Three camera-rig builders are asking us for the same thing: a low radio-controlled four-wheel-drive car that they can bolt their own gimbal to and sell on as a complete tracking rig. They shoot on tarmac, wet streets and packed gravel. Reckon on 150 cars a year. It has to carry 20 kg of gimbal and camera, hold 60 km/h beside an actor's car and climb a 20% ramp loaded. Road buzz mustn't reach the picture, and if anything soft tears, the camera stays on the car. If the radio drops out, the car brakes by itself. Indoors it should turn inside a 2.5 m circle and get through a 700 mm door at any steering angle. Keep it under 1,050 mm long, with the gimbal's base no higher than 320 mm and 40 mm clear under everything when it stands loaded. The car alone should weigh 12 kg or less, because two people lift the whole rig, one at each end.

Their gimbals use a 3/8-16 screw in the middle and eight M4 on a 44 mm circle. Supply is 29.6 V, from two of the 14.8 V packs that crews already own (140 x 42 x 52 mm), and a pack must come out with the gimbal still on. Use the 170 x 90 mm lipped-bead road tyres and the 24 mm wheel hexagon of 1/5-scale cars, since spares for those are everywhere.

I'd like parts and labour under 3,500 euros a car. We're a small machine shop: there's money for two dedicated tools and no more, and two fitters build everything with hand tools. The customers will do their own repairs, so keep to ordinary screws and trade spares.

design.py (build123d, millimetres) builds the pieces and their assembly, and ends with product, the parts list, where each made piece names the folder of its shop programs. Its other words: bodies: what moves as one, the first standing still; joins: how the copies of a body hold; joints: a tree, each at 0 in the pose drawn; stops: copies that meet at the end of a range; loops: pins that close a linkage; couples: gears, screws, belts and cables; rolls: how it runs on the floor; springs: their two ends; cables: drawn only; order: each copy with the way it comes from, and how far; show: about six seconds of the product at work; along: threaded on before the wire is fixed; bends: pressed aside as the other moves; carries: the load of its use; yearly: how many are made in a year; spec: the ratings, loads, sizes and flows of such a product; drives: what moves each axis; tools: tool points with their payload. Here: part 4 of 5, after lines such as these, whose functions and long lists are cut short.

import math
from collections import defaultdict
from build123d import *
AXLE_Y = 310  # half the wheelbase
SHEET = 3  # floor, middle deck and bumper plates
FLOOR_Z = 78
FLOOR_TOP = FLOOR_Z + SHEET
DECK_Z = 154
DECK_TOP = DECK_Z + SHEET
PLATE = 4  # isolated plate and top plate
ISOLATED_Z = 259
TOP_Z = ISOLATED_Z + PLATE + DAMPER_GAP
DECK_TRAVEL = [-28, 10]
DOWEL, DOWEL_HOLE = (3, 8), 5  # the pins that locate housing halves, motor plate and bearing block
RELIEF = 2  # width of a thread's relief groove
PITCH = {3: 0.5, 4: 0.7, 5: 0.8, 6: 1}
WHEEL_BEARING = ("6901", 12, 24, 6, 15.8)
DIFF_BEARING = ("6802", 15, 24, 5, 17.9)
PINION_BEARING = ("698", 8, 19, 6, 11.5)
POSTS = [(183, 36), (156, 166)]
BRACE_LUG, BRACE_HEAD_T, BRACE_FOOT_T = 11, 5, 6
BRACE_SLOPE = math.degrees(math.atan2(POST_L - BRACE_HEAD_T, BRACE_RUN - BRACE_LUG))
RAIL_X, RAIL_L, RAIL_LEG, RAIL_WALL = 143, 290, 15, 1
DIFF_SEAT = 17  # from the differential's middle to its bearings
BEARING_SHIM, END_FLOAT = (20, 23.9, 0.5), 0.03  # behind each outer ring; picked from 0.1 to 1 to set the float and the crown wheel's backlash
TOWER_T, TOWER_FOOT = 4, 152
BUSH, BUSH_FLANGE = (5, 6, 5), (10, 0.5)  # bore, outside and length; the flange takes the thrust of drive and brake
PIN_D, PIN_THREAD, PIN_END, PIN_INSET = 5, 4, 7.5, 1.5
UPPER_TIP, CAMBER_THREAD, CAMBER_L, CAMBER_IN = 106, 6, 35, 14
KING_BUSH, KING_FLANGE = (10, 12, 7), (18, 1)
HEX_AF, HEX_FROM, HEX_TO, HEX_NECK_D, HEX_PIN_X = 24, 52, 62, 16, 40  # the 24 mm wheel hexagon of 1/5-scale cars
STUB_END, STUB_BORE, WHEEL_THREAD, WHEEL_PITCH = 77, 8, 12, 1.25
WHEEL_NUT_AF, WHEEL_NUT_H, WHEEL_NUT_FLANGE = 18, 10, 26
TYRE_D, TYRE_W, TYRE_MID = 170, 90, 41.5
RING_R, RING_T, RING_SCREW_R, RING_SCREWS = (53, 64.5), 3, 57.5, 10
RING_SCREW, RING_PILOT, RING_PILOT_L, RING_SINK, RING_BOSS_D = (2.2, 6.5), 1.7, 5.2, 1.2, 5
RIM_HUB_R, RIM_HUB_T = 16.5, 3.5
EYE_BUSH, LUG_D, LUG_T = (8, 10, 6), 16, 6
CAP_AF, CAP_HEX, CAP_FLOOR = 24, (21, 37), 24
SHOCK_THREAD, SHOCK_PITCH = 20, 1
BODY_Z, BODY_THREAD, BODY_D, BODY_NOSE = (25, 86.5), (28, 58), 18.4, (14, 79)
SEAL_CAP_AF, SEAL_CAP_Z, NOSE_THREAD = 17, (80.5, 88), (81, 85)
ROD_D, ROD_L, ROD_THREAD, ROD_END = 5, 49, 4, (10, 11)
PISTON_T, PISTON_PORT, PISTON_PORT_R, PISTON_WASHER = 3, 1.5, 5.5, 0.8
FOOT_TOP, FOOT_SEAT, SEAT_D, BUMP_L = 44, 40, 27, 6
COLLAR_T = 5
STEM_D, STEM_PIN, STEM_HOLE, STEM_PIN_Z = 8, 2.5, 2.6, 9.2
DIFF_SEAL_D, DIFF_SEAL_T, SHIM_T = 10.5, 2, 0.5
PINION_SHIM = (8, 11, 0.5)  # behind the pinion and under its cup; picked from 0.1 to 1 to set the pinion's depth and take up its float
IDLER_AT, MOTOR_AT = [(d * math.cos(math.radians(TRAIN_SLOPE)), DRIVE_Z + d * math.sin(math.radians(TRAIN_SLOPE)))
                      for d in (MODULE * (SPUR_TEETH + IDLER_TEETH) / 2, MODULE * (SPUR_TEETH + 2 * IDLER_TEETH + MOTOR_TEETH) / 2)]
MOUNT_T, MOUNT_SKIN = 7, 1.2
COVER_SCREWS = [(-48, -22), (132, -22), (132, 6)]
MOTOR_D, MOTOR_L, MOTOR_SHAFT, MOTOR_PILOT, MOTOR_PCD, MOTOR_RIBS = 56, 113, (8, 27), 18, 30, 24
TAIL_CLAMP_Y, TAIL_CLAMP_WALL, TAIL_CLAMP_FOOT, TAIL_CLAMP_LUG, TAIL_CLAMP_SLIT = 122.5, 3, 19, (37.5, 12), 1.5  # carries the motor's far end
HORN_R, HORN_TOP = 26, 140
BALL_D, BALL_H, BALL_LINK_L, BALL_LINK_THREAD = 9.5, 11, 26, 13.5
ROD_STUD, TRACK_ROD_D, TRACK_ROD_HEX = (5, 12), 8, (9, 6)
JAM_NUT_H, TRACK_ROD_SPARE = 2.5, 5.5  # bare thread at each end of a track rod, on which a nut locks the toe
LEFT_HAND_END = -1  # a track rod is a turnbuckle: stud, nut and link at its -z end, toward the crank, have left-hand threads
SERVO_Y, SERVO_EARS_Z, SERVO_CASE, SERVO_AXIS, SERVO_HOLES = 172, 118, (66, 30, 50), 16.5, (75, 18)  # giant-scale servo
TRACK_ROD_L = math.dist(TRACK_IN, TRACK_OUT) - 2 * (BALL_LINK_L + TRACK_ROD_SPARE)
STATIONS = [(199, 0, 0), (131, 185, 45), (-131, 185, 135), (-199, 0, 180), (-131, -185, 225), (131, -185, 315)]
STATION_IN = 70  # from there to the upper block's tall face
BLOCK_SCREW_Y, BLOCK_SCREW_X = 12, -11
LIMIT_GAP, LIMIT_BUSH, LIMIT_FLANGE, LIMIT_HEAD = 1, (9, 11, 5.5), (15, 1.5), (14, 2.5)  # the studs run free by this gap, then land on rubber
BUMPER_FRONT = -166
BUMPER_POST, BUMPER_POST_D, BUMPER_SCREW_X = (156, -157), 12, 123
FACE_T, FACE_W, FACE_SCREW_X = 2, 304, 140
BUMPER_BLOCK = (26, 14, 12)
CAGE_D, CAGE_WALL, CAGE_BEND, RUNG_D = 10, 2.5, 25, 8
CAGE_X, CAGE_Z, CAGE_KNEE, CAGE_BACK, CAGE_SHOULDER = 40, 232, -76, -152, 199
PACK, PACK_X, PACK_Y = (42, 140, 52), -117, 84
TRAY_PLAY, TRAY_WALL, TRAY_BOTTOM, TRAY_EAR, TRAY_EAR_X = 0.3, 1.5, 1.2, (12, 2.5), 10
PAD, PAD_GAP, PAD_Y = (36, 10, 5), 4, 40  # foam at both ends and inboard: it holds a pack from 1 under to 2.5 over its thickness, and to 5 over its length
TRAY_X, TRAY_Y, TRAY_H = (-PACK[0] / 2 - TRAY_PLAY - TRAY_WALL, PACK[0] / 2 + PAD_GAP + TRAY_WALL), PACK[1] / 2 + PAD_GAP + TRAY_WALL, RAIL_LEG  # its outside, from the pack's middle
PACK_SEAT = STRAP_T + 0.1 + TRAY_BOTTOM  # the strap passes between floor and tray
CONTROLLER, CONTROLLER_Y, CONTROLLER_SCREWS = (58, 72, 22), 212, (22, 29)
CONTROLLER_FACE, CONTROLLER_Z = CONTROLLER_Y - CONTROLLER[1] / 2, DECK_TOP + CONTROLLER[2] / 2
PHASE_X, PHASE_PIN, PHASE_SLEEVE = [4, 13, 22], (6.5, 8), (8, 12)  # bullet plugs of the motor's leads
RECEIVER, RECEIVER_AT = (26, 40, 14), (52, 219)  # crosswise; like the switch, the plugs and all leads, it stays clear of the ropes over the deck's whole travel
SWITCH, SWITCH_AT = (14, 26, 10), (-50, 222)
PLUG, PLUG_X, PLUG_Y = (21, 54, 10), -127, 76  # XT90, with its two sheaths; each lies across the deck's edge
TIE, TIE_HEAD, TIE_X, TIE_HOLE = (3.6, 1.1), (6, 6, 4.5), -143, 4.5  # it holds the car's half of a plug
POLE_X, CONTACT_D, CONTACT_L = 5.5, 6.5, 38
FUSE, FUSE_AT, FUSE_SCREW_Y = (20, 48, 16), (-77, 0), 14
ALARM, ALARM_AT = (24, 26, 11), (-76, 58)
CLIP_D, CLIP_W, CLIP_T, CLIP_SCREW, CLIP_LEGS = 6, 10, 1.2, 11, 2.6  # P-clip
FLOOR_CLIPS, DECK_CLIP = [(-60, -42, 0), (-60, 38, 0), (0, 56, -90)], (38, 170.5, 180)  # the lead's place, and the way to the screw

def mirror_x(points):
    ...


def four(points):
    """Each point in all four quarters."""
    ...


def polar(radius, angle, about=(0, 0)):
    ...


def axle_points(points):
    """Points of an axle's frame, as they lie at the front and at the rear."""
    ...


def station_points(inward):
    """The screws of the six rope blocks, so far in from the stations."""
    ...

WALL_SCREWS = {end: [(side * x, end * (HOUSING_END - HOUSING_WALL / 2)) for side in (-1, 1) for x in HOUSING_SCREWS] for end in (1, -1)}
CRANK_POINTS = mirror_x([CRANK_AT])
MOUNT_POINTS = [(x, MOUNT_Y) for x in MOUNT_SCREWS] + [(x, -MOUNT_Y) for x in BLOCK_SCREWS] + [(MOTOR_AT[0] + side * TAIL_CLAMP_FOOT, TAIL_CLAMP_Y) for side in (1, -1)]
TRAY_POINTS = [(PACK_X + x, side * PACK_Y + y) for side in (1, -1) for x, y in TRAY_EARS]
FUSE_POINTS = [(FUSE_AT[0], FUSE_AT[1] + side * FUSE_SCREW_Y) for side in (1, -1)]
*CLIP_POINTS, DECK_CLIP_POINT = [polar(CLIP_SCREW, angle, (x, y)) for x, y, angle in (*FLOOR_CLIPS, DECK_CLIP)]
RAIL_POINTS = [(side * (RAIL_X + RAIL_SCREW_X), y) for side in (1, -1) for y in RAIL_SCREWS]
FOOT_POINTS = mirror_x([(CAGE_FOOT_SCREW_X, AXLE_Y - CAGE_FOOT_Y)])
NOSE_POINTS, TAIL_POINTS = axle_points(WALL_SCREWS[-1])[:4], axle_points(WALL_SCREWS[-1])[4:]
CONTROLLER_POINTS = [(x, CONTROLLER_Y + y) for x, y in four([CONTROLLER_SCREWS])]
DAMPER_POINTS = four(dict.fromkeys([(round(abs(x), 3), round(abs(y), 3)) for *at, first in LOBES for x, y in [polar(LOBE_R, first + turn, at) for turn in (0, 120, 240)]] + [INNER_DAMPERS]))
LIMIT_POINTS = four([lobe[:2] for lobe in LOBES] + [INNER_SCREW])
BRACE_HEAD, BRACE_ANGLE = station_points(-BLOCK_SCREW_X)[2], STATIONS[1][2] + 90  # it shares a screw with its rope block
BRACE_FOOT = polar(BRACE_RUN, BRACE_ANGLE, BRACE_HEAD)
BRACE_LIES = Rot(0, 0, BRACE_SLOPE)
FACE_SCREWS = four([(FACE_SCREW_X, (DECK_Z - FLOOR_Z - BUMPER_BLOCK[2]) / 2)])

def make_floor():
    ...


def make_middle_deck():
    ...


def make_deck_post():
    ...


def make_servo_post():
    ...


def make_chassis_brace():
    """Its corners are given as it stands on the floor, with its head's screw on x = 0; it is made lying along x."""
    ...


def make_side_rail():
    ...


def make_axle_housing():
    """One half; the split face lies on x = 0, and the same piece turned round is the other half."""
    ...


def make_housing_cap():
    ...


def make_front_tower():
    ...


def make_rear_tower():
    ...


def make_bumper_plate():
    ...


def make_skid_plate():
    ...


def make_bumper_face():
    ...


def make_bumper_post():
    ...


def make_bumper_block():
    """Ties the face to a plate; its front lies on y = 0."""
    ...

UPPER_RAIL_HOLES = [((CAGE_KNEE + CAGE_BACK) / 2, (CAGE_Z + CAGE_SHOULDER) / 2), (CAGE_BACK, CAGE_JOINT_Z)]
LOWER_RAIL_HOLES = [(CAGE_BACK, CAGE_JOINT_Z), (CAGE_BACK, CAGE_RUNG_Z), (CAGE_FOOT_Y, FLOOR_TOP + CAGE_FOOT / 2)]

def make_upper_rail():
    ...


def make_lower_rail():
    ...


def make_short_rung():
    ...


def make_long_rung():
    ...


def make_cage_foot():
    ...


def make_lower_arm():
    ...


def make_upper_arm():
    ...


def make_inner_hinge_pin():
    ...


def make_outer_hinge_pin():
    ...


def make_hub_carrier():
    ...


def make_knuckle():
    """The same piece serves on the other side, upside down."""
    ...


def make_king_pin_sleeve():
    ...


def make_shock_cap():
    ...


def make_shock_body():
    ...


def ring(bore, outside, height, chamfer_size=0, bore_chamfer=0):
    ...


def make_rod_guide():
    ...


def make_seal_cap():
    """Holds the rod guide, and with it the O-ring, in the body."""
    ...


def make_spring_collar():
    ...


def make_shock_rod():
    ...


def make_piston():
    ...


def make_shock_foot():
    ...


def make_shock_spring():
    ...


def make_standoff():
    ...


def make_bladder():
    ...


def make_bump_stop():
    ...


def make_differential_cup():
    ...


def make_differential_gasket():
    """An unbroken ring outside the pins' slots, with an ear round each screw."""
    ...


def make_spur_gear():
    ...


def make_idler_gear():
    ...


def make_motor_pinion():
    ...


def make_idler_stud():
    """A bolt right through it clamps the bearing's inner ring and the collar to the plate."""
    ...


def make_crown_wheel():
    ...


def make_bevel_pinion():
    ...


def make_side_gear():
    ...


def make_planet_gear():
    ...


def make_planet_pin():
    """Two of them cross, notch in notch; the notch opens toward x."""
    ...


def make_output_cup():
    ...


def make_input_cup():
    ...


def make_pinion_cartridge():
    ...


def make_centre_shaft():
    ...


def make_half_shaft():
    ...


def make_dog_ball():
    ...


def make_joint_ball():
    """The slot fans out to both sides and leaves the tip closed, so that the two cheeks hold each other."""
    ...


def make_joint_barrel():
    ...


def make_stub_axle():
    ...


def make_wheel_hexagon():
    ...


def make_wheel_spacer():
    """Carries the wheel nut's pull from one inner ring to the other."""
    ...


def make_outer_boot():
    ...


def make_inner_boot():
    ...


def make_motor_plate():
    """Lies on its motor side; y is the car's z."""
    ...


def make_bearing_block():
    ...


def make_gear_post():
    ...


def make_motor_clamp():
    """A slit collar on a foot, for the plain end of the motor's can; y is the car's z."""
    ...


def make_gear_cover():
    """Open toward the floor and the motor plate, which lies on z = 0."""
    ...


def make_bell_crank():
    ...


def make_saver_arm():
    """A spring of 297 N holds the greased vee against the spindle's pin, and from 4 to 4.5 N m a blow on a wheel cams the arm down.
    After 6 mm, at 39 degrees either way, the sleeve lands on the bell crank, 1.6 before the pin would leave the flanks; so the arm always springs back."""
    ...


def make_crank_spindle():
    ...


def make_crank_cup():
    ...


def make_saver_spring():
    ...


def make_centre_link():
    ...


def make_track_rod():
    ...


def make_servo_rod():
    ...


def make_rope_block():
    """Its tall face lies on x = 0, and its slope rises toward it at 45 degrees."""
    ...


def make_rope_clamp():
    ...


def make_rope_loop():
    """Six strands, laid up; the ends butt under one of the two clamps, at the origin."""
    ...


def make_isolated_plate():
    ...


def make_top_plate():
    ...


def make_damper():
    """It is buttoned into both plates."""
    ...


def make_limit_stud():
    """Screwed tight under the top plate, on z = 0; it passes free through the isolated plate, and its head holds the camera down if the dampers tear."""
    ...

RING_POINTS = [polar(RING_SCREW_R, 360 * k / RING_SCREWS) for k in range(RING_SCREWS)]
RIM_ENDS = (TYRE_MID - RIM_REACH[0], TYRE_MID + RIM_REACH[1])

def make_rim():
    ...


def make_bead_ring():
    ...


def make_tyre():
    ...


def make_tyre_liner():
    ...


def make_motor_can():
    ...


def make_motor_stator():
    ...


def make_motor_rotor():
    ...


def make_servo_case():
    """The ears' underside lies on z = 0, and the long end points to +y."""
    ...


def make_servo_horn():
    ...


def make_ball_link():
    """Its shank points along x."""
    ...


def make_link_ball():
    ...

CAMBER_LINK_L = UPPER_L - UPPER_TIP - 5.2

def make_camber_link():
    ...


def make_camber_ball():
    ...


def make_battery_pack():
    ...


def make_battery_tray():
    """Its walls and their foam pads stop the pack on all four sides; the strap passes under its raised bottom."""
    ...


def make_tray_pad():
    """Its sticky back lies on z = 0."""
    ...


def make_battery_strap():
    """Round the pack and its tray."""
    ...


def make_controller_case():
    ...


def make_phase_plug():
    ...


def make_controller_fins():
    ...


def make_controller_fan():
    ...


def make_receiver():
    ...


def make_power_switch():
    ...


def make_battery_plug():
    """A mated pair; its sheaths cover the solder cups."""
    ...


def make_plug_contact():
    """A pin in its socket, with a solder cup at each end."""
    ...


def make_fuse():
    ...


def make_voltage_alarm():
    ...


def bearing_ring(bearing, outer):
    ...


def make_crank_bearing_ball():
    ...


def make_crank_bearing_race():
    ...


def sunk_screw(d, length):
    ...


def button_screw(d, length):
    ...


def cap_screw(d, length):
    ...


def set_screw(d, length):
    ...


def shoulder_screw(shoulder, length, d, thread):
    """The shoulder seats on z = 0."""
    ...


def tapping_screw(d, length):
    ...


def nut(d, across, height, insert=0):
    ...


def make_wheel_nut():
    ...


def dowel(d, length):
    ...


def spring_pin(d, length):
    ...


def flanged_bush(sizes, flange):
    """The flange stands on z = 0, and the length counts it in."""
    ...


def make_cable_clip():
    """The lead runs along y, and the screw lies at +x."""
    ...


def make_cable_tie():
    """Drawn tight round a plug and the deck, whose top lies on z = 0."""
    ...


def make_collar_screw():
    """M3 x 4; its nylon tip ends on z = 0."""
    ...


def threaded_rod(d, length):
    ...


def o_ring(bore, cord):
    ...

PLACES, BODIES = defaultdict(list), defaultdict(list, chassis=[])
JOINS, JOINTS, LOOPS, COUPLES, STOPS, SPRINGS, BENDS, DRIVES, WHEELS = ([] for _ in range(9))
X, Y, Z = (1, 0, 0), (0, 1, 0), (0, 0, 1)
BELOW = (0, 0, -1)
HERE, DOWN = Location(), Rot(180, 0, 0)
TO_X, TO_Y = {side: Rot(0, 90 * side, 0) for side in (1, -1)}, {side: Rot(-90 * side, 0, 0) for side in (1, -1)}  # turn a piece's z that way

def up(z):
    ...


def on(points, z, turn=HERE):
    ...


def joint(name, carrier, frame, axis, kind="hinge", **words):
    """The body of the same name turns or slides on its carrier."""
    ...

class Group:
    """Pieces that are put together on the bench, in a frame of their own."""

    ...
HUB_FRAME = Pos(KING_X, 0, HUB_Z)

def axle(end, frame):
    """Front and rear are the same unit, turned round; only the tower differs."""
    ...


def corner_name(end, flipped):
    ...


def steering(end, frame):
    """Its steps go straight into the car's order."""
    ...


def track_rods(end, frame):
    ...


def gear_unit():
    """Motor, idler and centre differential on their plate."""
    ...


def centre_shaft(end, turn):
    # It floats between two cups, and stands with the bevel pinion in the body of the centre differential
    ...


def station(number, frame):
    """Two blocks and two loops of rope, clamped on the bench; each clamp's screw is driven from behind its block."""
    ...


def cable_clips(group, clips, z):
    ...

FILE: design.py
def middle_deck():
    deck = Group("middle deck")
    plate = deck.put("Middle deck", up(DECK_Z))
    deck.put("Deck post", *on(four(POSTS), FLOOR_TOP), way=BELOW)
    deck.put("Countersunk screw M4x10", *on(four(POSTS), DECK_TOP))
    for number, frame in enumerate(STATION_FRAMES, 1):
        deck.fit(station(number, frame), Z, 30)
    heads, feet = four([BRACE_HEAD]), four([BRACE_FOOT])
    deck.put("Button screw M4x10", *on([at for at in station_points(-BLOCK_SCREW_X) if min(math.dist(at, head) for head in heads) > 1], DECK_Z, DOWN))
    deck.put("Chassis brace", *[Plane((*head, FLOOR_TOP), Vector(foot) - Vector(head), Z).location * TO_Y[-1] * BRACE_LIES.inverse() for head, foot in zip(heads, feet)], way=(*polar(-1, 90 + BRACE_SLOPE), 0))
    deck.put("Button screw M4x16", *on(heads, DECK_Z - BRACE_HEAD_T, DOWN))
    case, *_ = deck.unit([("Controller case", HERE, None), ("Controller fins", up(CONTROLLER[2]), None), ("Controller fan", up(CONTROLLER[2] + 10), None)], Pos(0, CONTROLLER_Y, DECK_TOP))
    deck.put("Button screw M3x8", *on(CONTROLLER_POINTS, DECK_Z, DOWN))
    for piece, at, turn in (("Receiver", RECEIVER_AT, 90), ("Power switch", SWITCH_AT, 0)):
        deck.put(piece, Pos(*at, DECK_TOP) * Rot(0, 0, turn), join=(plate, "glue"))  # double-sided foam tape
    cable_clips(deck, [DECK_CLIP], DECK_TOP)
    deck.put("Button screw M4x12", *on([DECK_CLIP_POINT], DECK_TOP + CLIP_LEGS))
    deck.put("Lock nut M4", *on([DECK_CLIP_POINT], DECK_Z, DOWN))
    return deck, plate, case


def camera_deck():
    deck = Group("camera deck", body="camera deck")
    plate = deck.put("Isolated plate", up(ISOLATED_Z))
    deck.put("Limit bush", *on(LIMIT_POINTS, ISOLATED_Z, DOWN), join=(plate, "press"))
    deck.put("Damper", *on(DAMPER_POINTS, ISOLATED_Z + PLATE))
    deck.put("Top plate", up(TOP_Z))  # it floats on the dampers, but stands in the body of the isolated plate
    deck.put("Limit stud", *on(LIMIT_POINTS, TOP_Z), way=BELOW)
    deck.put("Countersunk screw M4x10", *on(LIMIT_POINTS, TOP_Z + PLATE))
    # No guide and no stop: the ropes give in all six ways and end the travel by stiffening; the slide is the upright one of them
    joint(deck.body, "chassis", up(ISOLATED_Z), Z, "slide", range=DECK_TRAVEL, holds_by="load")
    return deck


def bumper():
    unit, low, high = Group("bumper", AXLES["front"]), FLOOR_Z, DECK_Z
    ties = mirror_x([(BUMPER_SCREW_X, BUMPER_POST[1])])
    unit.put("Skid plate", up(low) * Rot(0, 180, 0))
    unit.put("Bumper post", *on(mirror_x([BUMPER_POST]), low))
    for z in (low + BUMPER_BLOCK[2] / 2, high - BUMPER_BLOCK[2] / 2):
        unit.put("Bumper block", *[up(z) * Rot(0, turn, 0) * Pos((BUMPER_SCREW_X + FACE_SCREW_X) / 2, BUMPER_FRONT, 0) for turn in (0, 180)], way=(0, -1, 0))
    unit.put("Bumper plate", up(high))
    unit.put("Button screw M4x12", *on(mirror_x([BUMPER_POST]) + ties, high + SHEET), *on(mirror_x([BUMPER_POST]) + ties, low - SHEET, DOWN))
    face = Pos(0, BUMPER_FRONT, (low + high) / 2) * TO_Y[-1]
    unit.put("Bumper face", face)
    unit.put("Countersunk screw M3x10", *[face * place for place in on(FACE_SCREWS, FACE_T)])
    return unit


def cage():
    unit = Group("cage", AXLES["rear"])
    unit.put("Short rung", *[Pos(0, *hole) * TO_X[1] * up(CAGE_D / 2 - CAGE_X) for hole in UPPER_RAIL_HOLES])
    for side in (1, -1):
        unit.put("Upper rail", Pos(side * CAGE_X, 0, 0), way=(side, 0, 0))
    unit.put("Long rung", Pos(0, *LOWER_RAIL_HOLES[1]) * TO_X[1] * up(-CAGE_D / 2 - CAGE_X))
    unit.put("Cage foot", Pos(0, *LOWER_RAIL_HOLES[2]))
    for side in (1, -1):
        unit.put("Lower rail", Pos(side * (CAGE_X + CAGE_D), 0, 0), way=(side, 0, 0))
        outside = lambda hole, rails: Pos(0, *hole) * TO_X[side] * up(CAGE_X + (rails - 0.5) * CAGE_D)
        unit.put("Button screw M4x20", outside(UPPER_RAIL_HOLES[0], 1), *[outside(hole, 2) for hole in LOWER_RAIL_HOLES[1:]])
        unit.put("Button screw M4x30", outside(LOWER_RAIL_HOLES[0], 2), travel=40)
    return unit


def road_wheel(name, hub):
    wheel = Group(f"{name} wheel", hub * TO_X[1], f"{name} wheel")
    wheel.put("Rim")
    wheel.put("Tyre liner", up(TYRE_MID), travel=100)
    WHEELS.append([wheel.body, wheel.put("Tyre", up(TYRE_MID), travel=100)])
    for seat in (up(RIM_ENDS[1]), up(RIM_ENDS[0]) * DOWN):
        wheel.put("Bead ring", seat)
        wheel.put("Ring screw", *[seat * place for place in on(RING_POINTS, RING_T - RING_SINK)])
    return wheel


AXLES = {"front": Pos(0, -AXLE_Y, 0), "rear": Rot(0, 0, 180) * Pos(0, -AXLE_Y, 0)}
CORNERS = {corner_name(end, flipped): frame * Rot(0, 0, 180 * flipped) for end, frame in AXLES.items() for flipped in (0, 1)}
STATION_FRAMES = [Pos(x, y, 0) * Rot(0, 0, angle) for x, y, angle in STATIONS]
AT_REST = {**{f"{name} lower arm": 0 for name in CORNERS}, **{f"{end} steering": 0 for end in AXLES}}

def whole_car():
    car = Group("car")
    floor = car.put("Floor", up(FLOOR_Z))
    car.fit(gear_unit(), Z, 30)
    car.put("Countersunk screw M4x10", *on(MOUNT_POINTS, FLOOR_Z, DOWN))
    car.put("Cap screw M4x12", Pos(MOTOR_AT[0] + TAIL_CLAMP_LUG[0], TAIL_CLAMP_Y, MOTOR_AT[1] + TAIL_CLAMP_LUG[1] / 2))
    cable_clips(car, FLOOR_CLIPS, FLOOR_TOP)
    trays = [car.put("Battery tray", Pos(PACK_X, side * PACK_Y, FLOOR_TOP)) for side in (1, -1)]
    car.put("Countersunk screw M4x12", *on(CLIP_POINTS + TRAY_POINTS, FLOOR_Z, DOWN))
    car.put("Lock nut M4", *on(CLIP_POINTS, FLOOR_TOP + CLIP_LEGS), *on(TRAY_POINTS, FLOOR_TOP + TRAY_EAR[1]))
    walls = [*[Pos(0, end * (TRAY_Y - TRAY_WALL), 0) * TO_Y[-end] for end in (1, -1)], *[Pos(TRAY_X[1] - TRAY_WALL, end * PAD_Y, 0) * Rot(0, 0, 90) * TO_Y[1] for end in (1, -1)]]
    for side, tray in zip((1, -1), trays):
        car.put("Tray pad", *[Pos(PACK_X, side * PACK_Y, FLOOR_TOP + (PACK_SEAT + TRAY_H) / 2) * wall for wall in walls], travel=20, join=(tray, "glue"))
    car.put("Fuse", Pos(*FUSE_AT, FLOOR_TOP))
    car.put("Countersunk screw M4x8", *on(FUSE_POINTS, FLOOR_Z, DOWN))
    for end, frame in AXLES.items():
        car.steps += steering(end, frame)
        car.fit(centre_shaft(end, Rot(frame.orientation)), Z, 40)
        car.fit(axle(end, frame), (0, -1, 0), 150)
    car.put("Countersunk screw M4x10", *on(axle_points(WALL_SCREWS[1]) + TAIL_POINTS, FLOOR_Z, DOWN))
    car.put("Gear cover", TO_Y[-1] * up(-DIFF_SEAT), way=Y, travel=110)
    car.put("Cover screw", *on(COVER_SCREWS, FLOOR_Z, DOWN))
    for end, frame in AXLES.items():
        car.steps += track_rods(end, frame)
    for side, tray in zip((1, -1), trays):  # a pack is changed with the decks on: it lifts out of its tray and slides out between the posts, its leads behind it
        pack = car.put("Battery pack", Pos(PACK_X, side * PACK_Y, FLOOR_TOP + PACK_SEAT), travel=80)
        JOINS.append([car.put("Battery strap", Pos(PACK_X, side * PACK_Y, FLOOR_TOP), join=(pack, "tie"), in_place="threaded"), tray, "tie"])  # hook and loop
        car.put("Voltage alarm", Pos(ALARM_AT[0], side * ALARM_AT[1], FLOOR_TOP), join=(floor, "glue"))  # double-sided foam tape
    car.put("Side rail", *[Rot(0, 0, turn) * Pos(RAIL_X, 0, FLOOR_TOP) for turn in (0, 180)])
    car.put("Countersunk screw M4x10", *on(RAIL_POINTS, FLOOR_Z, DOWN))
    car.put("Lock nut M4", *on(RAIL_POINTS, FLOOR_TOP + RAIL_WALL))
    deck, plate, controller = middle_deck()
    car.fit(deck, Z, 180)
    car.put("Countersunk screw M4x12", *on(four(POSTS), FLOOR_Z, DOWN))
    car.put("Countersunk screw M4x10", *on(axle_points(WALL_SCREWS[1]), DECK_TOP))
    car.put("Countersunk screw M4x8", *on(four([BRACE_FOOT]), FLOOR_Z, DOWN), *on(axle_points(CRANK_POINTS), DECK_TOP))
    for y in (-PLUG_Y, PLUG_Y):
        plug, *_ = car.unit([("Battery plug", HERE, None), *[("Plug contact", Pos(side * POLE_X, 0, 0) * TO_Y[1], None) for side in (-1, 1)]], Pos(PLUG_X, y, DECK_TOP + PLUG[2] / 2) * Rot(0, 0, 90))
        JOINS.append([car.put("Cable tie", Pos(TIE_X, y, DECK_TOP), join=(plug, "tie"), in_place="threaded"), plate, "tie"])
    car.put("Phase plug", *[Pos(x, CONTROLLER_FACE, CONTROLLER_Z) * TO_Y[-1] for x in PHASE_X], join=(controller, "press"))
    car.fit(camera_deck(), Z, 40)
    car.put("Countersunk screw M4x10", *on(station_points(STATION_IN + BLOCK_SCREW_X), ISOLATED_Z + PLATE), body="camera deck")
    car.fit(bumper(), (0, -1, 0), 60)
    car.put("Countersunk screw M4x10", *on(NOSE_POINTS, DECK_TOP))
    car.put("Countersunk screw M4x14", *on(NOSE_POINTS, FLOOR_Z - SHEET, DOWN))
    car.fit(cage(), (0, -1, 0), 100)
    car.put("Button screw M6x16", *[AXLES["rear"] * Pos(x, TOWER_T / 2, CAGE_Z) * TO_Y[1] for x in (CAGE_X, -CAGE_X)], travel=20)
    car.put("Countersunk screw M4x12", *on(FOOT_POINTS, FLOOR_Z, DOWN))
    for name, frame in CORNERS.items():
        car.fit(road_wheel(name, frame * HUB_FRAME), Z, 100)
        car.put("Wheel nut", frame * HUB_FRAME * TO_X[1] * up(HEX_TO + RIM_HUB_T), body=f"{name} wheel")
    return car.steps


ORDER = whole_car()

if __name__ == "__main__":
    assembly = Compound(children=[
        *[place * piece for piece in [make_floor()] for place in PLACES["Floor"]],  # Floor
        *[place * piece for piece in [make_motor_plate()] for place in PLACES["Motor plate"]],  # Motor plate
        *[place * piece for piece in [make_idler_stud()] for place in PLACES["Idler stud"]],  # Idler stud
        *[place * piece for piece in [make_motor_can()] for place in PLACES["Motor can"]],  # Motor can
        *[place * piece for piece in [make_motor_stator()] for place in PLACES["Motor stator"]],  # Motor stator
        *[place * piece for piece in [make_motor_rotor()] for place in PLACES["Motor rotor"]],  # Motor rotor
        *[place * piece for piece in [make_motor_clamp()] for place in PLACES["Motor clamp"]],  # Motor clamp
        *[place * piece for piece in [make_motor_pinion()] for place in PLACES["Motor pinion"]],  # Motor pinion
        *[place * piece for piece in [make_idler_gear()] for place in PLACES["Idler gear"]],  # Idler gear
        *[place * piece for piece in [make_differential_cup()] for place in PLACES["Differential cup"]],  # Differential cup
        *[place * piece for piece in [make_spur_gear()] for place in PLACES["Spur gear"]],  # Spur gear
        *[place * piece for piece in [make_output_cup()] for place in PLACES["Output cup"]],  # Output cup
        *[place * piece for piece in [make_side_gear()] for place in PLACES["Side gear"]],  # Side gear
        *[place * piece for piece in [make_planet_gear()] for place in PLACES["Planet gear"]],  # Planet gear
        *[place * piece for piece in [make_planet_pin()] for place in PLACES["Planet pin"]],  # Planet pin
        *[place * piece for piece in [make_differential_gasket()] for place in PLACES["Differential gasket"]],  # Differential gasket
        *[place * piece for piece in [make_gear_post()] for place in PLACES["Gear post"]],  # Gear post
        *[place * piece for piece in [make_bearing_block()] for place in PLACES["Bearing block"]],  # Bearing block
        *[place * piece for piece in [make_cable_clip()] for place in PLACES["Cable clip"]],  # Cable clip
        *[place * piece for piece in [make_battery_tray()] for place in PLACES["Battery tray"]],  # Battery tray
        *[place * piece for piece in [make_tray_pad()] for place in PLACES["Tray pad"]],  # Tray pad
        *[place * piece for piece in [make_centre_link()] for place in PLACES["Centre link"]],  # Centre link
        *[place * piece for piece in [make_crank_spindle()] for place in PLACES["Crank spindle"]],  # Crank spindle
        *[place * piece for piece in [make_bell_crank()] for place in PLACES["Bell crank"]],  # Bell crank
        *[place * piece for piece in [make_saver_spring()] for place in PLACES["Saver spring"]],  # Saver spring
        *[place * piece for piece in [make_saver_arm()] for place in PLACES["Saver arm"]],  # Saver arm
        *[place * piece for piece in [make_crank_cup()] for place in PLACES["Crank cup"]],  # Crank cup
        *[place * piece for piece in [make_servo_post()] for place in PLACES["Servo post"]],  # Servo post
        *[place * piece for piece in [make_servo_case()] for place in PLACES["Servo case"]],  # Servo case
        *[place * piece for piece in [make_servo_horn()] for place in PLACES["Servo horn"]],  # Servo horn
        *[place * piece for piece in [make_servo_rod()] for place in PLACES["Servo rod"]],  # Servo rod
        *[place * piece for piece in [make_ball_link()] for place in PLACES["Ball link"]],  # Ball link
        *[place * piece for piece in [make_link_ball()] for place in PLACES["Link ball"]],  # Link ball
        *[place * piece for piece in [make_ball_link()] for place in PLACES["Ball link LH"]],  # Ball link LH
        *[place * piece for piece in [make_link_ball()] for place in PLACES["Link ball LH"]],  # Link ball LH
        *[place * piece for piece in [make_centre_shaft()] for place in PLACES["Centre shaft"]],  # Centre shaft
        *[place * piece for piece in [make_dog_ball()] for place in PLACES["Dog ball"]],  # Dog ball
        *[place * piece for piece in [make_axle_housing()] for place in PLACES["Axle housing"]],  # Axle housing
        *[place * piece for piece in [make_crown_wheel()] for place in PLACES["Crown wheel"]],  # Crown wheel
        *[place * piece for piece in [make_pinion_cartridge()] for place in PLACES["Pinion cartridge"]],  # Pinion cartridge
        *[place * piece for piece in [make_bevel_pinion()] for place in PLACES["Bevel pinion"]],  # Bevel pinion
        *[place * piece for piece in [make_input_cup()] for place in PLACES["Input cup"]],  # Input cup
        *[place * piece for piece in [make_housing_cap()] for place in PLACES["Housing cap"]],  # Housing cap
        *[place * piece for piece in [make_front_tower()] for place in PLACES["Front tower"]],  # Front tower
        *[place * piece for piece in [make_hub_carrier()] for place in PLACES["Hub carrier"]],  # Hub carrier
        *[place * piece for piece in [flanged_bush(KING_BUSH, KING_FLANGE)] for place in PLACES["King pin bush"]],  # King pin bush
        *[place * piece for piece in [make_king_pin_sleeve()] for place in PLACES["King pin sleeve"]],  # King pin sleeve
        *[place * piece for piece in [make_knuckle()] for place in PLACES["Knuckle"]],  # Knuckle
        *[place * piece for piece in [make_wheel_spacer()] for place in PLACES["Wheel spacer"]],  # Wheel spacer
        *[place * piece for piece in [make_joint_ball()] for place in PLACES["Joint ball"]],  # Joint ball
        *[place * piece for piece in [make_joint_barrel()] for place in PLACES["Joint barrel"]],  # Joint barrel
        *[place * piece for piece in [make_stub_axle()] for place in PLACES["Stub axle"]],  # Stub axle
        *[place * piece for piece in [make_half_shaft()] for place in PLACES["Half shaft"]],  # Half shaft
        *[place * piece for piece in [make_outer_boot()] for place in PLACES["Outer boot"]],  # Outer boot
        *[place * piece for piece in [make_inner_boot()] for place in PLACES["Inner boot"]],  # Inner boot
        *[place * piece for piece in [make_wheel_hexagon()] for place in PLACES["Wheel hexagon"]],  # Wheel hexagon
        *[place * piece for piece in [make_upper_arm()] for place in PLACES["Upper arm"]],  # Upper arm
        *[place * piece for piece in [make_camber_link()] for place in PLACES["Camber link"]],  # Camber link
        *[place * piece for piece in [make_camber_ball()] for place in PLACES["Camber ball"]],  # Camber ball
        *[place * piece for piece in [make_lower_arm()] for place in PLACES["Lower arm"]],  # Lower arm
        *[place * piece for piece in [make_outer_hinge_pin()] for place in PLACES["Outer hinge pin"]],  # Outer hinge pin
        *[place * piece for piece in [make_shock_body()] for place in PLACES["Shock body"]],  # Shock body
        *[place * piece for piece in [make_rod_guide()] for place in PLACES["Rod guide"]],  # Rod guide
        *[place * piece for piece in [make_seal_cap()] for place in PLACES["Seal cap"]],  # Seal cap
        *[place * piece for piece in [make_shock_rod()] for place in PLACES["Shock rod"]],  # Shock rod
        *[place * piece for piece in [make_piston()] for place in PLACES["Piston"]],  # Piston
        *[place * piece for piece in [make_bladder()] for place in PLACES["Bladder"]],  # Bladder
        *[place * piece for piece in [make_shock_cap()] for place in PLACES["Shock cap"]],  # Shock cap
        *[place * piece for piece in [make_spring_collar()] for place in PLACES["Spring collar"]],  # Spring collar
        *[place * piece for piece in [make_collar_screw()] for place in PLACES["Collar screw"]],  # Collar screw
        *[place * piece for piece in [make_bump_stop()] for place in PLACES["Bump stop"]],  # Bump stop
        *[place * piece for piece in [make_shock_spring()] for place in PLACES["Shock spring"]],  # Shock spring
        *[place * piece for piece in [make_shock_foot()] for place in PLACES["Shock foot"]],  # Shock foot
        *[place * piece for piece in [make_standoff()] for place in PLACES["Standoff"]],  # Standoff
        *[place * piece for piece in [make_inner_hinge_pin()] for place in PLACES["Inner hinge pin"]],  # Inner hinge pin
        *[place * piece for piece in [make_rear_tower()] for place in PLACES["Rear tower"]],  # Rear tower
        *[place * piece for piece in [make_gear_cover()] for place in PLACES["Gear cover"]],  # Gear cover
        *[place * piece for piece in [make_track_rod()] for place in PLACES["Track rod"]],  # Track rod
        *[place * piece for piece in [make_battery_pack()] for place in PLACES["Battery pack"]],  # Battery pack
        *[place * piece for piece in [make_battery_strap()] for place in PLACES["Battery strap"]],  # Battery strap
        *[place * piece for piece in [make_voltage_alarm()] for place in PLACES["Voltage alarm"]],  # Voltage alarm
        *[place * piece for piece in [make_side_rail()] for place in PLACES["Side rail"]],  # Side rail
        *[place * piece for piece in [make_deck_post()] for place in PLACES["Deck post"]],  # Deck post
        *[place * piece for piece in [make_chassis_brace()] for place in PLACES["Chassis brace"]],  # Chassis brace
        *[place * piece for piece in [make_middle_deck()] for place in PLACES["Middle deck"]],  # Middle deck
        *[place * piece for piece in [make_rope_block()] for place in PLACES["Rope block"]],  # Rope block
        *[place * piece for piece in [make_controller_case()] for place in PLACES["Controller case"]],  # Controller case
        *[place * piece for piece in [make_controller_fins()] for place in PLACES["Controller fins"]],  # Controller fins
        *[place * piece for piece in [make_controller_fan()] for place in PLACES["Controller fan"]],  # Controller fan
        *[place * piece for piece in [make_receiver()] for place in PLACES["Receiver"]],  # Receiver
        *[place * piece for piece in [make_power_switch()] for place in PLACES["Power switch"]],  # Power switch
        *[place * piece for piece in [make_battery_plug()] for place in PLACES["Battery plug"]],  # Battery plug
        *[place * piece for piece in [make_plug_contact()] for place in PLACES["Plug contact"]],  # Plug contact
        *[place * piece for piece in [make_cable_tie()] for place in PLACES["Cable tie"]],  # Cable tie
        *[place * piece for piece in [make_fuse()] for place in PLACES["Fuse"]],  # Fuse
        *[place * piece for piece in [make_phase_plug()] for place in PLACES["Phase plug"]],  # Phase plug
        *[place * piece for piece in [make_rope_loop()] for place in PLACES["Rope loop"]],  # Rope loop
        *[place * piece for piece in [make_rope_clamp()] for place in PLACES["Rope clamp"]],  # Rope clamp
        *[place * piece for piece in [make_isolated_plate()] for place in PLACES["Isolated plate"]],  # Isolated plate
        *[place * piece for piece in [make_damper()] for place in PLACES["Damper"]],  # Damper
        *[place * piece for piece in [make_top_plate()] for place in PLACES["Top plate"]],  # Top plate
        *[place * piece for piece in [make_limit_stud()] for place in PLACES["Limit stud"]],  # Limit stud
        *[place * piece for piece in [flanged_bush(LIMIT_BUSH, LIMIT_FLANGE)] for place in PLACES["Limit bush"]],  # Limit bush
        *[place * piece for piece in [make_skid_plate()] for place in PLACES["Skid plate"]],  # Skid plate
        *[place * piece for piece in [make_bumper_post()] for place in PLACES["Bumper post"]],  # Bumper post
        *[place * piece for piece in [make_bumper_block()] for place in PLACES["Bumper block"]],  # Bumper block
        *[place * piece for piece in [make_bumper_plate()] for place in PLACES["Bumper plate"]],  # Bumper plate
        *[place * piece for piece in [make_bumper_face()] for place in PLACES["Bumper face"]],  # Bumper face
        *[place * piece for piece in [make_short_rung()] for place in PLACES["Short rung"]],  # Short rung
        *[place * piece for piece in [make_upper_rail()] for place in PLACES["Upper rail"]],  # Upper rail
        *[place * piece for piece in [make_long_rung()] for place in PLACES["Long rung"]],  # Long rung
        *[place * piece for piece in [make_cage_foot()] for place in PLACES["Cage foot"]],  # Cage foot
        *[place * piece for piece in [make_lower_rail()] for place in PLACES["Lower rail"]],  # Lower rail
        *[place * piece for piece in [make_rim()] for place in PLACES["Rim"]],  # Rim
        *[place * piece for piece in [make_tyre_liner()] for place in PLACES["Tyre liner"]],  # Tyre liner
        *[place * piece for piece in [make_tyre()] for place in PLACES["Tyre"]],  # Tyre
        *[place * piece for piece in [make_bead_ring()] for place in PLACES["Bead ring"]],  # Bead ring
        *[place * piece for piece in [make_wheel_nut()] for place in PLACES["Wheel nut"]],  # Wheel nut
        *[place * piece for piece in [flanged_bush(BUSH, BUSH_FLANGE)] for place in PLACES["Arm bush"]],  # Arm bush
        *[place * piece for piece in [button_screw(3, 8)] for place in PLACES["Button screw M3x8"]],  # Button screw M3x8
        *[place * piece for piece in [button_screw(4, 10)] for place in PLACES["Button screw M4x10"]],  # Button screw M4x10
        *[place * piece for piece in [button_screw(4, 12)] for place in PLACES["Button screw M4x12"]],  # Button screw M4x12
        *[place * piece for piece in [button_screw(4, 16)] for place in PLACES["Button screw M4x16"]],  # Button screw M4x16
        *[place * piece for piece in [button_screw(4, 18)] for place in PLACES["Button screw M4x18"]],  # Button screw M4x18
        *[place * piece for piece in [button_screw(4, 20)] for place in PLACES["Button screw M4x20"]],  # Button screw M4x20
        *[place * piece for piece in [button_screw(4, 30)] for place in PLACES["Button screw M4x30"]],  # Button screw M4x30
        *[place * piece for piece in [button_screw(5, 25)] for place in PLACES["Button screw M5x25"]],  # Button screw M5x25
        *[place * piece for piece in [button_screw(6, 16)] for place in PLACES["Button screw M6x16"]],  # Button screw M6x16
        *[place * piece for piece in [button_screw(6, 35)] for place in PLACES["Button screw M6x35"]],  # Button screw M6x35
        *[place * piece for piece in [threaded_rod(CAMBER_THREAD, CAMBER_L)] for place in PLACES["Camber stud"]],  # Camber stud
        *[place * piece for piece in [cap_screw(4, 10)] for place in PLACES["Cap screw M4x10"]],  # Cap screw M4x10
        *[place * piece for piece in [cap_screw(4, 12)] for place in PLACES["Cap screw M4x12"]],  # Cap screw M4x12
        *[place * piece for piece in [cap_screw(5, 85)] for place in PLACES["Cap screw M5x85"]],  # Cap screw M5x85
        *[place * piece for piece in [sunk_screw(3, 10)] for place in PLACES["Countersunk screw M3x10"]],  # Countersunk screw M3x10
        *[place * piece for piece in [sunk_screw(3, 12)] for place in PLACES["Countersunk screw M3x12"]],  # Countersunk screw M3x12
        *[place * piece for piece in [sunk_screw(3, 8)] for place in PLACES["Countersunk screw M3x8"]],  # Countersunk screw M3x8
        *[place * piece for piece in [sunk_screw(4, 10)] for place in PLACES["Countersunk screw M4x10"]],  # Countersunk screw M4x10
        *[place * piece for piece in [sunk_screw(4, 12)] for place in PLACES["Countersunk screw M4x12"]],  # Countersunk screw M4x12
        *[place * piece for piece in [sunk_screw(4, 14)] for place in PLACES["Countersunk screw M4x14"]],  # Countersunk screw M4x14
        *[place * piece for piece in [sunk_screw(4, 8)] for place in PLACES["Countersunk screw M4x8"]],  # Countersunk screw M4x8
        *[place * piece for piece in [tapping_screw(2.9, 9.5)] for place in PLACES["Cover screw"]],  # Cover screw
        *[place * piece for piece in [make_crank_bearing_ball()] for place in PLACES["Crank bearing inner ring"]],  # Crank bearing inner ring
        *[place * piece for piece in [make_crank_bearing_race()] for place in PLACES["Crank bearing outer ring"]],  # Crank bearing outer ring
        *[place * piece for piece in [bearing_ring(DIFF_BEARING, outer=False)] for place in PLACES["Differential bearing inner ring"]],  # Differential bearing inner ring
        *[place * piece for piece in [bearing_ring(DIFF_BEARING, outer=True)] for place in PLACES["Differential bearing outer ring"]],  # Differential bearing outer ring
        *[place * piece for piece in [dowel(2.5, 12)] for place in PLACES["Dowel pin 2.5x12"]],  # Dowel pin 2.5x12
        *[place * piece for piece in [dowel(*DOWEL)] for place in PLACES["Dowel pin 3x8"]],  # Dowel pin 3x8
        *[place * piece for piece in [dowel(3, 18)] for place in PLACES["Dowel pin 3x18"]],  # Dowel pin 3x18
        *[place * piece for piece in [dowel(3, 20)] for place in PLACES["Dowel pin 3x20"]],  # Dowel pin 3x20
        *[place * piece for piece in [dowel(4, 24)] for place in PLACES["Dowel pin 4x24"]],  # Dowel pin 4x24
        *[place * piece for piece in [ring(*EYE_BUSH, 0.3)] for place in PLACES["Eye bush"]],  # Eye bush
        *[place * piece for piece in [ring(5.3, 15, 1)] for place in PLACES["Large washer M5"]],  # Large washer M5
        *[place * piece for piece in [shoulder_screw(PIN_D, 4, 4, 8)] for place in PLACES["Link screw"]],  # Link screw
        *[place * piece for piece in [nut(4, 7, 3.2, 1.8)] for place in PLACES["Lock nut M4"]],  # Lock nut M4
        *[place * piece for piece in [nut(5, 8, 4.7, 1.5)] for place in PLACES["Lock nut M5"]],  # Lock nut M5
        *[place * piece for piece in [nut(6, 10, 5.2)] for place in PLACES["Nut M6"]],  # Nut M6
        *[place * piece for piece in [o_ring(STEM_D, 1.5)] for place in PLACES["Output seal"]],  # Output seal
        *[place * piece for piece in [bearing_ring(PINION_BEARING, outer=False)] for place in PLACES["Pinion bearing inner ring"]],  # Pinion bearing inner ring
        *[place * piece for piece in [bearing_ring(PINION_BEARING, outer=True)] for place in PLACES["Pinion bearing outer ring"]],  # Pinion bearing outer ring
        *[place * piece for piece in [tapping_screw(*RING_SCREW)] for place in PLACES["Ring screw"]],  # Ring screw
        *[place * piece for piece in [o_ring(ROD_D, 2)] for place in PLACES["Rod seal"]],  # Rod seal
        *[place * piece for piece in [set_screw(4, 4)] for place in PLACES["Set screw M4x4"]],  # Set screw M4x4
        *[place * piece for piece in [ring(STEM_D, 14, SHIM_T)] for place in PLACES["Shim"]],  # Shim
        *[place * piece for piece in [ring(*BEARING_SHIM)] for place in PLACES["Bearing shim"]],  # Bearing shim
        *[place * piece for piece in [ring(*PINION_SHIM)] for place in PLACES["Pinion shim"]],  # Pinion shim
        *[place * piece for piece in [shoulder_screw(PIN_D, 16, 4, 8)] for place in PLACES["Shock screw"]],  # Shock screw
        *[place * piece for piece in [spring_pin(3, 12)] for place in PLACES["Spring pin 3x12"]],  # Spring pin 3x12
        *[place * piece for piece in [spring_pin(3, 24)] for place in PLACES["Spring pin 3x24"]],  # Spring pin 3x24
        *[place * piece for piece in [spring_pin(4, 16)] for place in PLACES["Spring pin 4x16"]],  # Spring pin 4x16
        *[place * piece for piece in [nut(5, 8, JAM_NUT_H)] for place in PLACES["Thin nut M5"]],  # Thin nut M5
        *[place * piece for piece in [nut(5, 8, JAM_NUT_H)] for place in PLACES["Thin nut M5 LH"]],  # Thin nut M5 LH
        *[place * piece for piece in [ring(4.3, 9, PISTON_WASHER)] for place in PLACES["Washer M4"]],  # Washer M4
        *[place * piece for piece in [ring(5.3, 10, 1)] for place in PLACES["Washer M5"]],  # Washer M5
        *[place * piece for piece in [bearing_ring(WHEEL_BEARING, outer=False)] for place in PLACES["Wheel bearing inner ring"]],  # Wheel bearing inner ring
        *[place * piece for piece in [bearing_ring(WHEEL_BEARING, outer=True)] for place in PLACES["Wheel bearing outer ring"]],  # Wheel bearing outer ring
    ])

ALLOY, HARD_ALLOY, STEEL, GEAR_STEEL = "aluminium 6061-T6", "aluminium 7075-T6", "alloy steel 42CrMo4", "case-hardening steel 16MnCr5"
BLACK, BLACKENED, BUSH_PLASTIC = "black anodised", "blackened steel", "filled PA6 with solid lubricant"


def made(material, finish, *names):
    return {name: {"folder": name.lower().replace(" ", "_"), "material": material, "finish": finish} for name in names}


def bought(name, material, finish, grams, **words):
    return {"bought": name, "material": material, "finish": finish, "grams": grams, **words}


def thread(male, d, start, end, pitch=None, **words):
    return {"male": male, "d": d, "pitch": pitch or PITCH[d], "from": list(start), "to": list(end), **words}


def shoulder(name, d, length, grams):
    return bought(name, "alloy steel 12.9", BLACKENED, grams, threads=[thread(True, d, (0, 0, -3 * PITCH[d]), (0, 0, -length))])


def cross_pin(name):
    d, length = name.split()[-1].split("x")
    solid = 0.00785 * math.pi * float(d) ** 2 / 4 * float(length)
    if name.startswith("Spring"):
        return bought(f"slotted spring pin ISO 8752 {d} x {length}, heavy duty", "spring steel", BLACKENED, round(0.6 * solid, 2), flexible=True)
    return bought(f"hardened dowel pin {d} m6 x {length}, steel, ISO 8734", "hardened steel, 60 HRC", "steel", round(solid, 2))


STANDARDS = {"Countersunk screw": "ISO10642", "Button screw": "ISO7380", "Cap screw": "ISO4762", "Set screw": "ISO4026", "Lock nut": "ISO10511", "Nut": "ISO4032", "Thin nut": "ISO4035", "Washer": "ISO7089"}
BEARINGS = {"Wheel": WHEEL_BEARING, "Differential": DIFF_BEARING, "Pinion": PINION_BEARING}
MOTOR = "brushless inrunner motor 56 x 113, sensorless, 800 rpm/V, 29.6 V, 200 A peak"
SERVO = "giant-scale steering servo 55 kg cm, 7.4 V, metal gears, with horn"
SPEED_CONTROLLER = "brushless speed controller 200 A, 4S to 8S, 7.4 V 10 A regulator, low-voltage and heat cut-off, with fan"
BEVEL_SET, DIFF_SET = "bevel gear set 13:43, module 1.5, case-hardened", "differential gear set 14:10, sintered and hardened"
XT90 = "XT90 anti-spark connector pair, 90 A, 200 A peak"
SPHERICAL = "spherical plain bearing 6 x 14 x 6, ISO 12240-1 series E, polymer, press fit"
LINK, CAMBER = "ball link M5 with 4 mm ball", "ball link M6 with 6 mm ball"
LEFT_LINK = "ball link M5, left-hand thread, with 4 mm ball"

PIECES = {
    **made(HARD_ALLOY, BLACK, "Floor", "Middle deck", "Lower arm", "Upper arm", "Hub carrier", "Standoff", "Saver arm", "King pin sleeve", "Limit stud"),
    **made(ALLOY, BLACK, "Isolated plate", "Top plate", "Front tower", "Rear tower", "Bumper plate", "Skid plate", "Bumper face", "Centre link", "Upper rail", "Lower rail",
           "Deck post", "Servo post", "Bumper post", "Short rung", "Long rung", "Crank cup", "Housing cap", "Pinion cartridge", "Differential cup",
           "Shock cap", "Shock body", "Seal cap", "Spring collar", "Wheel hexagon", "Wheel spacer", "Servo rod",
           "Axle housing", "Knuckle", "Motor plate", "Bearing block", "Gear post", "Motor clamp", "Bell crank", "Rope block", "Rope clamp", "Bumper block", "Cage foot", "Chassis brace"),
    **made("aluminium 6063-T6", BLACK, "Side rail"),
    **made(HARD_ALLOY, "aluminium", "Track rod", "Crank spindle"),
    **made(STEEL, BLACKENED, "Output cup", "Input cup", "Joint ball", "Joint barrel", "Stub axle", "Half shaft", "Centre shaft", "Idler stud"),
    **made(STEEL, "chrome", "Shock rod"),
    **made("stainless steel 420", "stainless steel", "Inner hinge pin", "Outer hinge pin"),
    **made("phosphor bronze", "bronze", "Dog ball"),
    **made(GEAR_STEEL, "steel", "Spur gear", "Idler gear", "Motor pinion"),
    **made("spring steel", BLACKENED, "Shock spring", "Saver spring"),
    **made("acetal (POM)", "white plastic", "Piston", "Rod guide"),
    **made("acetal (POM)", "black plastic", "Shock foot"),
    **made("rubber NBR", "black rubber", "Differential gasket"),
    **made("PA12", "black plastic", "Gear cover", "Battery tray"),
    **made("PA6", "black plastic", "Rim"),
    **made("PA6", "#d0202c plastic", "Bead ring"),
    **{name: {"bought": f"{standard} {name.split()[-1]}", "finish": BLACKENED} for name in PLACES for kind, standard in STANDARDS.items() if name.startswith(kind)},
    **{name: cross_pin(name) for name in PLACES if name.startswith(("Dowel pin", "Spring pin"))},
    **{f"{name} bearing {part} ring": {"bought": f"BEARING {bearing[0]}"} for name, bearing in BEARINGS.items() for part in ("inner", "outer")},

    "Crank bearing inner ring": bought(SPHERICAL, BUSH_PLASTIC, "dark grey plastic", 0.32),
    "Crank bearing outer ring": bought(SPHERICAL, "PA6-GF30", "black plastic", 0.4),
    "Cap screw M5x85": {"bought": "ISO4762 M5x85", "finish": "zinc steel"},
    "Lock nut M4": {"bought": "ISO10511 M4", "finish": "zinc steel"},
    "Washer M5": {"bought": "ISO7089 M5", "finish": "zinc steel"},
    "Large washer M5": bought("large or penny washer ISO7093 M5, 15 x 1, zinc steel", "mild steel", "zinc steel", 1.21),
    "Thin nut M5": {"bought": "ISO4035 M5", "finish": "zinc steel"},
    "Thin nut M5 LH": bought("thin nut M5, left-hand thread, ISO 4035", "mild steel", "zinc steel", 0.7, threads=[thread(False, ROD_STUD[0], (0, 0, 0), (0, 0, JAM_NUT_H), hand="left")]),
    "Nut M6": {"bought": "ISO4032 M6", "finish": "zinc steel"},
    "Wheel nut": bought("serrated flange lock nut M12 x 1.25 with nylon insert, aluminium, for 1/5-scale wheels", HARD_ALLOY, "aluminium", 6, threads=[thread(False, WHEEL_THREAD, (0, 0, 0), (0, 0, WHEEL_NUT_H), WHEEL_PITCH)]),
    "Ring screw": {"bought": "TAPPING {}x{}".format(*RING_SCREW), "finish": BLACKENED},
    "Cover screw": {"bought": "TAPPING 2.9x9.5", "finish": BLACKENED},
    "Camber stud": {"bought": f"ROD M{CAMBER_THREAD}x{CAMBER_L}"},
    "Output seal": {"bought": f"ORING {STEM_D}x1.5"},
    "Rod seal": {"bought": f"ORING {ROD_D}x2"},
    "Shock screw": shoulder("shoulder screw 5 x 16, M4, 12.9", 4, 8, 4.9),
    "Link screw": shoulder("shoulder screw 5 x 4, M4, 12.9", 4, 8, 3),
    "Collar screw": bought("set screw with nylon tip M3 x 4, socket 1.5", "steel, 45H", BLACKENED, 0.11, threads=[thread(True, 3, (0, 0, 0.75), (0, 0, 4))]),
    "Shim": bought("shim ring 8 x 14 x 0.5, DIN 988", "spring steel", "steel", 0.4),
    "Bearing shim": bought("shim ring 20 x 24 x 0.5, from a set of 0.1 to 1", "spring steel", "steel", 0.53),
    "Pinion shim": bought("shim ring 8 x 11 x 0.5, from a set of 0.1 to 1", "spring steel", "steel", 0.18),
    "Arm bush": bought("flanged plain bush 5 x 6 x 5, flange 10, plastic", BUSH_PLASTIC, "dark grey plastic", 0.09),
    "Eye bush": bought("polymer plain bush 8 x 10 x 6", "PA6-GF30", "dark grey plastic", 0.25),
    "King pin bush": bought("flanged plain bush 10 x 12 x 7, flange 18, plastic", BUSH_PLASTIC, "dark grey plastic", 0.56),
    "Crown wheel": bought(f"crown wheel of a {BEVEL_SET}", GEAR_STEEL, "steel", 117),
    "Bevel pinion": bought(f"pinion of a {BEVEL_SET}", GEAR_STEEL, "steel", 31),
    "Side gear": bought(f"side gear of a {DIFF_SET}", "sintered steel", "steel", 8),
    "Planet gear": bought(f"planet gear of a {DIFF_SET}", "sintered steel", "steel", 5.5),
    "Planet pin": bought(f"cross pin of a {DIFF_SET}", "hardened steel, 60 HRC", "steel", 2.9),
    "Ball link": bought(LINK, "PA6-GF30", "black plastic", 1.5, threads=[thread(False, ROD_STUD[0], (BALL_LINK_L, 0, 0), (BALL_LINK_L - BALL_LINK_THREAD, 0, 0))]),
    "Link ball": bought(LINK, STEEL, "steel", 2.6),
    "Ball link LH": bought(LEFT_LINK, "PA6-GF30", "black plastic", 1.5, threads=[thread(False, ROD_STUD[0], (BALL_LINK_L, 0, 0), (BALL_LINK_L - BALL_LINK_THREAD, 0, 0), hand="left")]),
    "Link ball LH": bought(LEFT_LINK, STEEL, "steel", 2.6),
    "Camber link": bought(CAMBER, "PA6-GF30", "black plastic", 6, threads=[thread(False, CAMBER_THREAD, (CAMBER_LINK_L, 0, 0), (CAMBER_LINK_L - 19, 0, 0))]),
    "Camber ball": bought(CAMBER, STEEL, "steel", 5.5),
    "Outer boot": bought("drive shaft boot for an 8 mm shaft and a 20 mm cup", "rubber CR", "black rubber", 3),
    "Inner boot": bought("drive shaft boot for an 8 mm shaft and a 17 mm cup", "rubber CR", "black rubber", 3),
    "Bladder": bought("shock bladder 16 mm", "rubber NBR", "black rubber", 0.8),
    "Bump stop": bought("rubber bump stop 5 x 11 x 6", "rubber NBR", "black rubber", 0.5),
    "Damper": bought("gimbal vibration damper 17 mm, with retaining lips", "silicone", "black rubber", 2.3),
    "Limit bush": bought("rubber top-hat bush 9 x 11 x 5.5, flange 15", "rubber NBR", "black rubber", 0.35),
    "Rope loop": bought("wire rope 5 mm, 6 x 19, stainless, cut to 293 mm, ends fused", "stainless steel 304", "stainless steel", 28),
    "Tyre": bought("road tyre 170 x 90 with lipped beads, for 1/5-scale beadlock rims", "rubber", "#333333 rubber", 210),
    "Tyre liner": bought("foam tyre liner 159 x 68", "foam", "dark grey foam", 28),
    "Motor can": bought(MOTOR, ALLOY, BLACK, 240, threads=[thread(False, 4, (*at, 0), (*at, -10)) for at in [polar(MOTOR_PCD / 2, 45 + 90 * k) for k in range(4)]]),
    "Motor stator": bought(MOTOR, "copper", "copper", 560),
    "Motor rotor": bought(MOTOR, STEEL, "steel", 300),
    "Servo case": bought(SERVO, ALLOY, BLACK, 150),
    "Servo horn": bought(SERVO, ALLOY, "orange paint", 12, threads=[thread(False, 4, (HORN_R, 0, HORN_TOP - SERVO_EARS_Z), (HORN_R, 0, 16.1))]),
    "Controller case": bought(SPEED_CONTROLLER, "PA6-GF30", "black plastic", 170, threads=[thread(False, 3, (*at, 0), (*at, 8)) for at in four([CONTROLLER_SCREWS])]),
    "Controller fins": bought(SPEED_CONTROLLER, ALLOY, "aluminium", 45),
    "Controller fan": bought(SPEED_CONTROLLER, "PA6-GF30", "black plastic", 20),
    "Power switch": bought("on-off button of the speed controller, sealed", "ABS", "black plastic", 8),
    "Receiver": bought("receiver 2.4 GHz, 3 channels, built-in aerial, 4.8 to 8.4 V, with fail-safe", "ABS", "#6a3d8f plastic", 12),
    "Voltage alarm": bought("low-voltage alarm for 4S packs, set to 3.7 V a cell", "ABS", "black plastic", 9),
    "Battery pack": bought("lithium polymer pack 4S 14.8 V 5200 mAh 40C, with balance lead", "ABS", "#1d2b28 plastic", 500),
    "Battery plug": bought(XT90, "PA6", "#d8281e plastic", 6),
    "Plug contact": bought(XT90, "brass C360", "brass", 4.5),
    "Phase plug": bought("gold bullet plug 6.5 mm, 200 A peak, in its sleeve", "brass C360", "black plastic", 3),
    "Fuse": bought("MIDI fuse 125 A 58 V in a sealed holder", "PA6", "black plastic", 22, threads=[thread(False, 4, (0, y, 0), (0, y, 6)) for y in (FUSE_SCREW_Y, -FUSE_SCREW_Y)]),
    "Cable clip": bought("nylon P-clip 6 mm, 10 wide, M4, black", "PA6", "black plastic", 0.65, flexible=True),
    "Tray pad": bought("self-adhesive foam pad 36 x 10 x 5, EPDM", "foam", "dark grey foam", 0.25),
    "Cable tie": bought("nylon cable tie 3.6 x 150, black, cut short", "PA6", "black plastic", 0.45, flexible=True),
    "Battery strap": bought("hook-and-loop battery strap 20 mm", "fabric", "black fabric", 5),
}
BODY_THREADS = [(0, 0, -z) for z in BODY_THREAD]
PLANNED_THREADS = {
    "Shock body": thread(True, SHOCK_THREAD, *BODY_THREADS, SHOCK_PITCH),
    "Shock cap": thread(False, SHOCK_THREAD, (0, 0, -CAP_HEX[1]), BODY_THREADS[0], SHOCK_PITCH),
    "Spring collar": thread(False, SHOCK_THREAD, (0, 0, 0), (0, 0, COLLAR_T), SHOCK_PITCH),
    "Seal cap": thread(False, BODY_NOSE[0], (0, 0, -SEAL_CAP_Z[0]), (0, 0, -NOSE_THREAD[1]), SHOCK_PITCH),
    "Shock foot": thread(False, ROD_THREAD, (0, 0, FOOT_TOP), (0, 0, FOOT_TOP - ROD_END[1] - 1.5)),
}
for piece_name, planned in PLANNED_THREADS.items():
    PIECES[piece_name]["threads"] = [planned]
PIECES["Shock body"]["threads"].append(thread(True, BODY_NOSE[0], *[(0, 0, -z) for z in NOSE_THREAD], SHOCK_PITCH))
PIECES["Shock rod"]["threads"] = [thread(True, ROD_THREAD, (0, 0, -RELIEF), (0, 0, -ROD_END[1])), thread(True, ROD_THREAD, (0, 0, ROD_L + RELIEF), (0, 0, ROD_L + ROD_END[0]))]
TRACK_ROD_THREAD = (TRACK_ROD_L / 2 + RELIEF, TRACK_ROD_L / 2 + TRACK_ROD_SPARE + ROD_STUD[1])
PIECES["Track rod"]["threads"] = [thread(True, ROD_STUD[0], *[(0, 0, side * z) for z in TRACK_ROD_THREAD], hand="left" if side == LEFT_HAND_END else "right") for side in (1, -1)]


def lead(d, colour, *stops):
    """stops: (point, the way that the lead runs there)."""
    return {"d": d, "finish": f"{colour} rubber", "through": [["chassis", list(at), list(way)] for at, way in stops]}


def cores(colours, d, apart, *stops):
    """Leads that run side by side; apart: the step from one to the next."""
    steps = [k - (len(colours) - 1) / 2 for k in range(len(colours))]
    return [lead(d, colour, *[([value + step * shift for value, shift in zip(at, apart)], way) for at, way in stops]) for colour, step in zip(colours, steps)]


RED, ORANGE, RISING, FALLING, FORE, AFT = "#e03020", "#f06a20", Z, BELOW, (0, -1, 0), Y
SERVO_CORES = (ORANGE, RED, "#402010"), 2, (1.2, 1.2, -1.2)
INBOARD, OUTBOARD = X, (-1, 0, 0)
PACK_END, PACK_LEADS_Z = PACK_Y - PACK[1] / 2, FLOOR_TOP + PACK_SEAT + PACK[2] - 12
MOTOR_END, SERVO_TAIL = DIFF_SEAT + MOUNT_T + MOTOR_L, AXLE_Y - SERVO_Y - SERVO_CASE[0] + SERVO_AXIS
RECEIVER_PLUGS = [(RECEIVER_AT[0] - RECEIVER[1] / 2 + 6, RECEIVER_AT[1] + 4 * k - 6, DECK_TOP + RECEIVER[2] + 6) for k in range(4)]


def through_sheath(end, side, way):
    """Solder cup and mouth of one pole of the plug at this end of the car; side: toward or away from that end; way: inboard or outboard."""
    return [(PLUG_X + way * reach / 2, end * (PLUG_Y + side * POLE_X), DECK_TOP + PLUG[2] / 2) for reach in (CONTACT_L, PLUG[1])]


def pack_lead(colour, end, x, side):
    """From the inner end of the pack at this end of the car, up between the packs and back over its own."""
    (cup, mouth), start = through_sheath(end, side, 1), (PACK_X + x, end * PACK_END, PACK_LEADS_Z)
    bend = 24 + side * POLE_X
    return lead(6, colour, (start, (0, -end, 0)), ((start[0], -end * 5, PACK_LEADS_Z + 19), RISING), ((start[0] + 12, end * 16, mouth[2]), (1, end, 0)),
                ((mouth[0] + bend, mouth[1] - end * bend, mouth[2]), (0, end, 0)), (mouth, OUTBOARD), (cup, OUTBOARD))
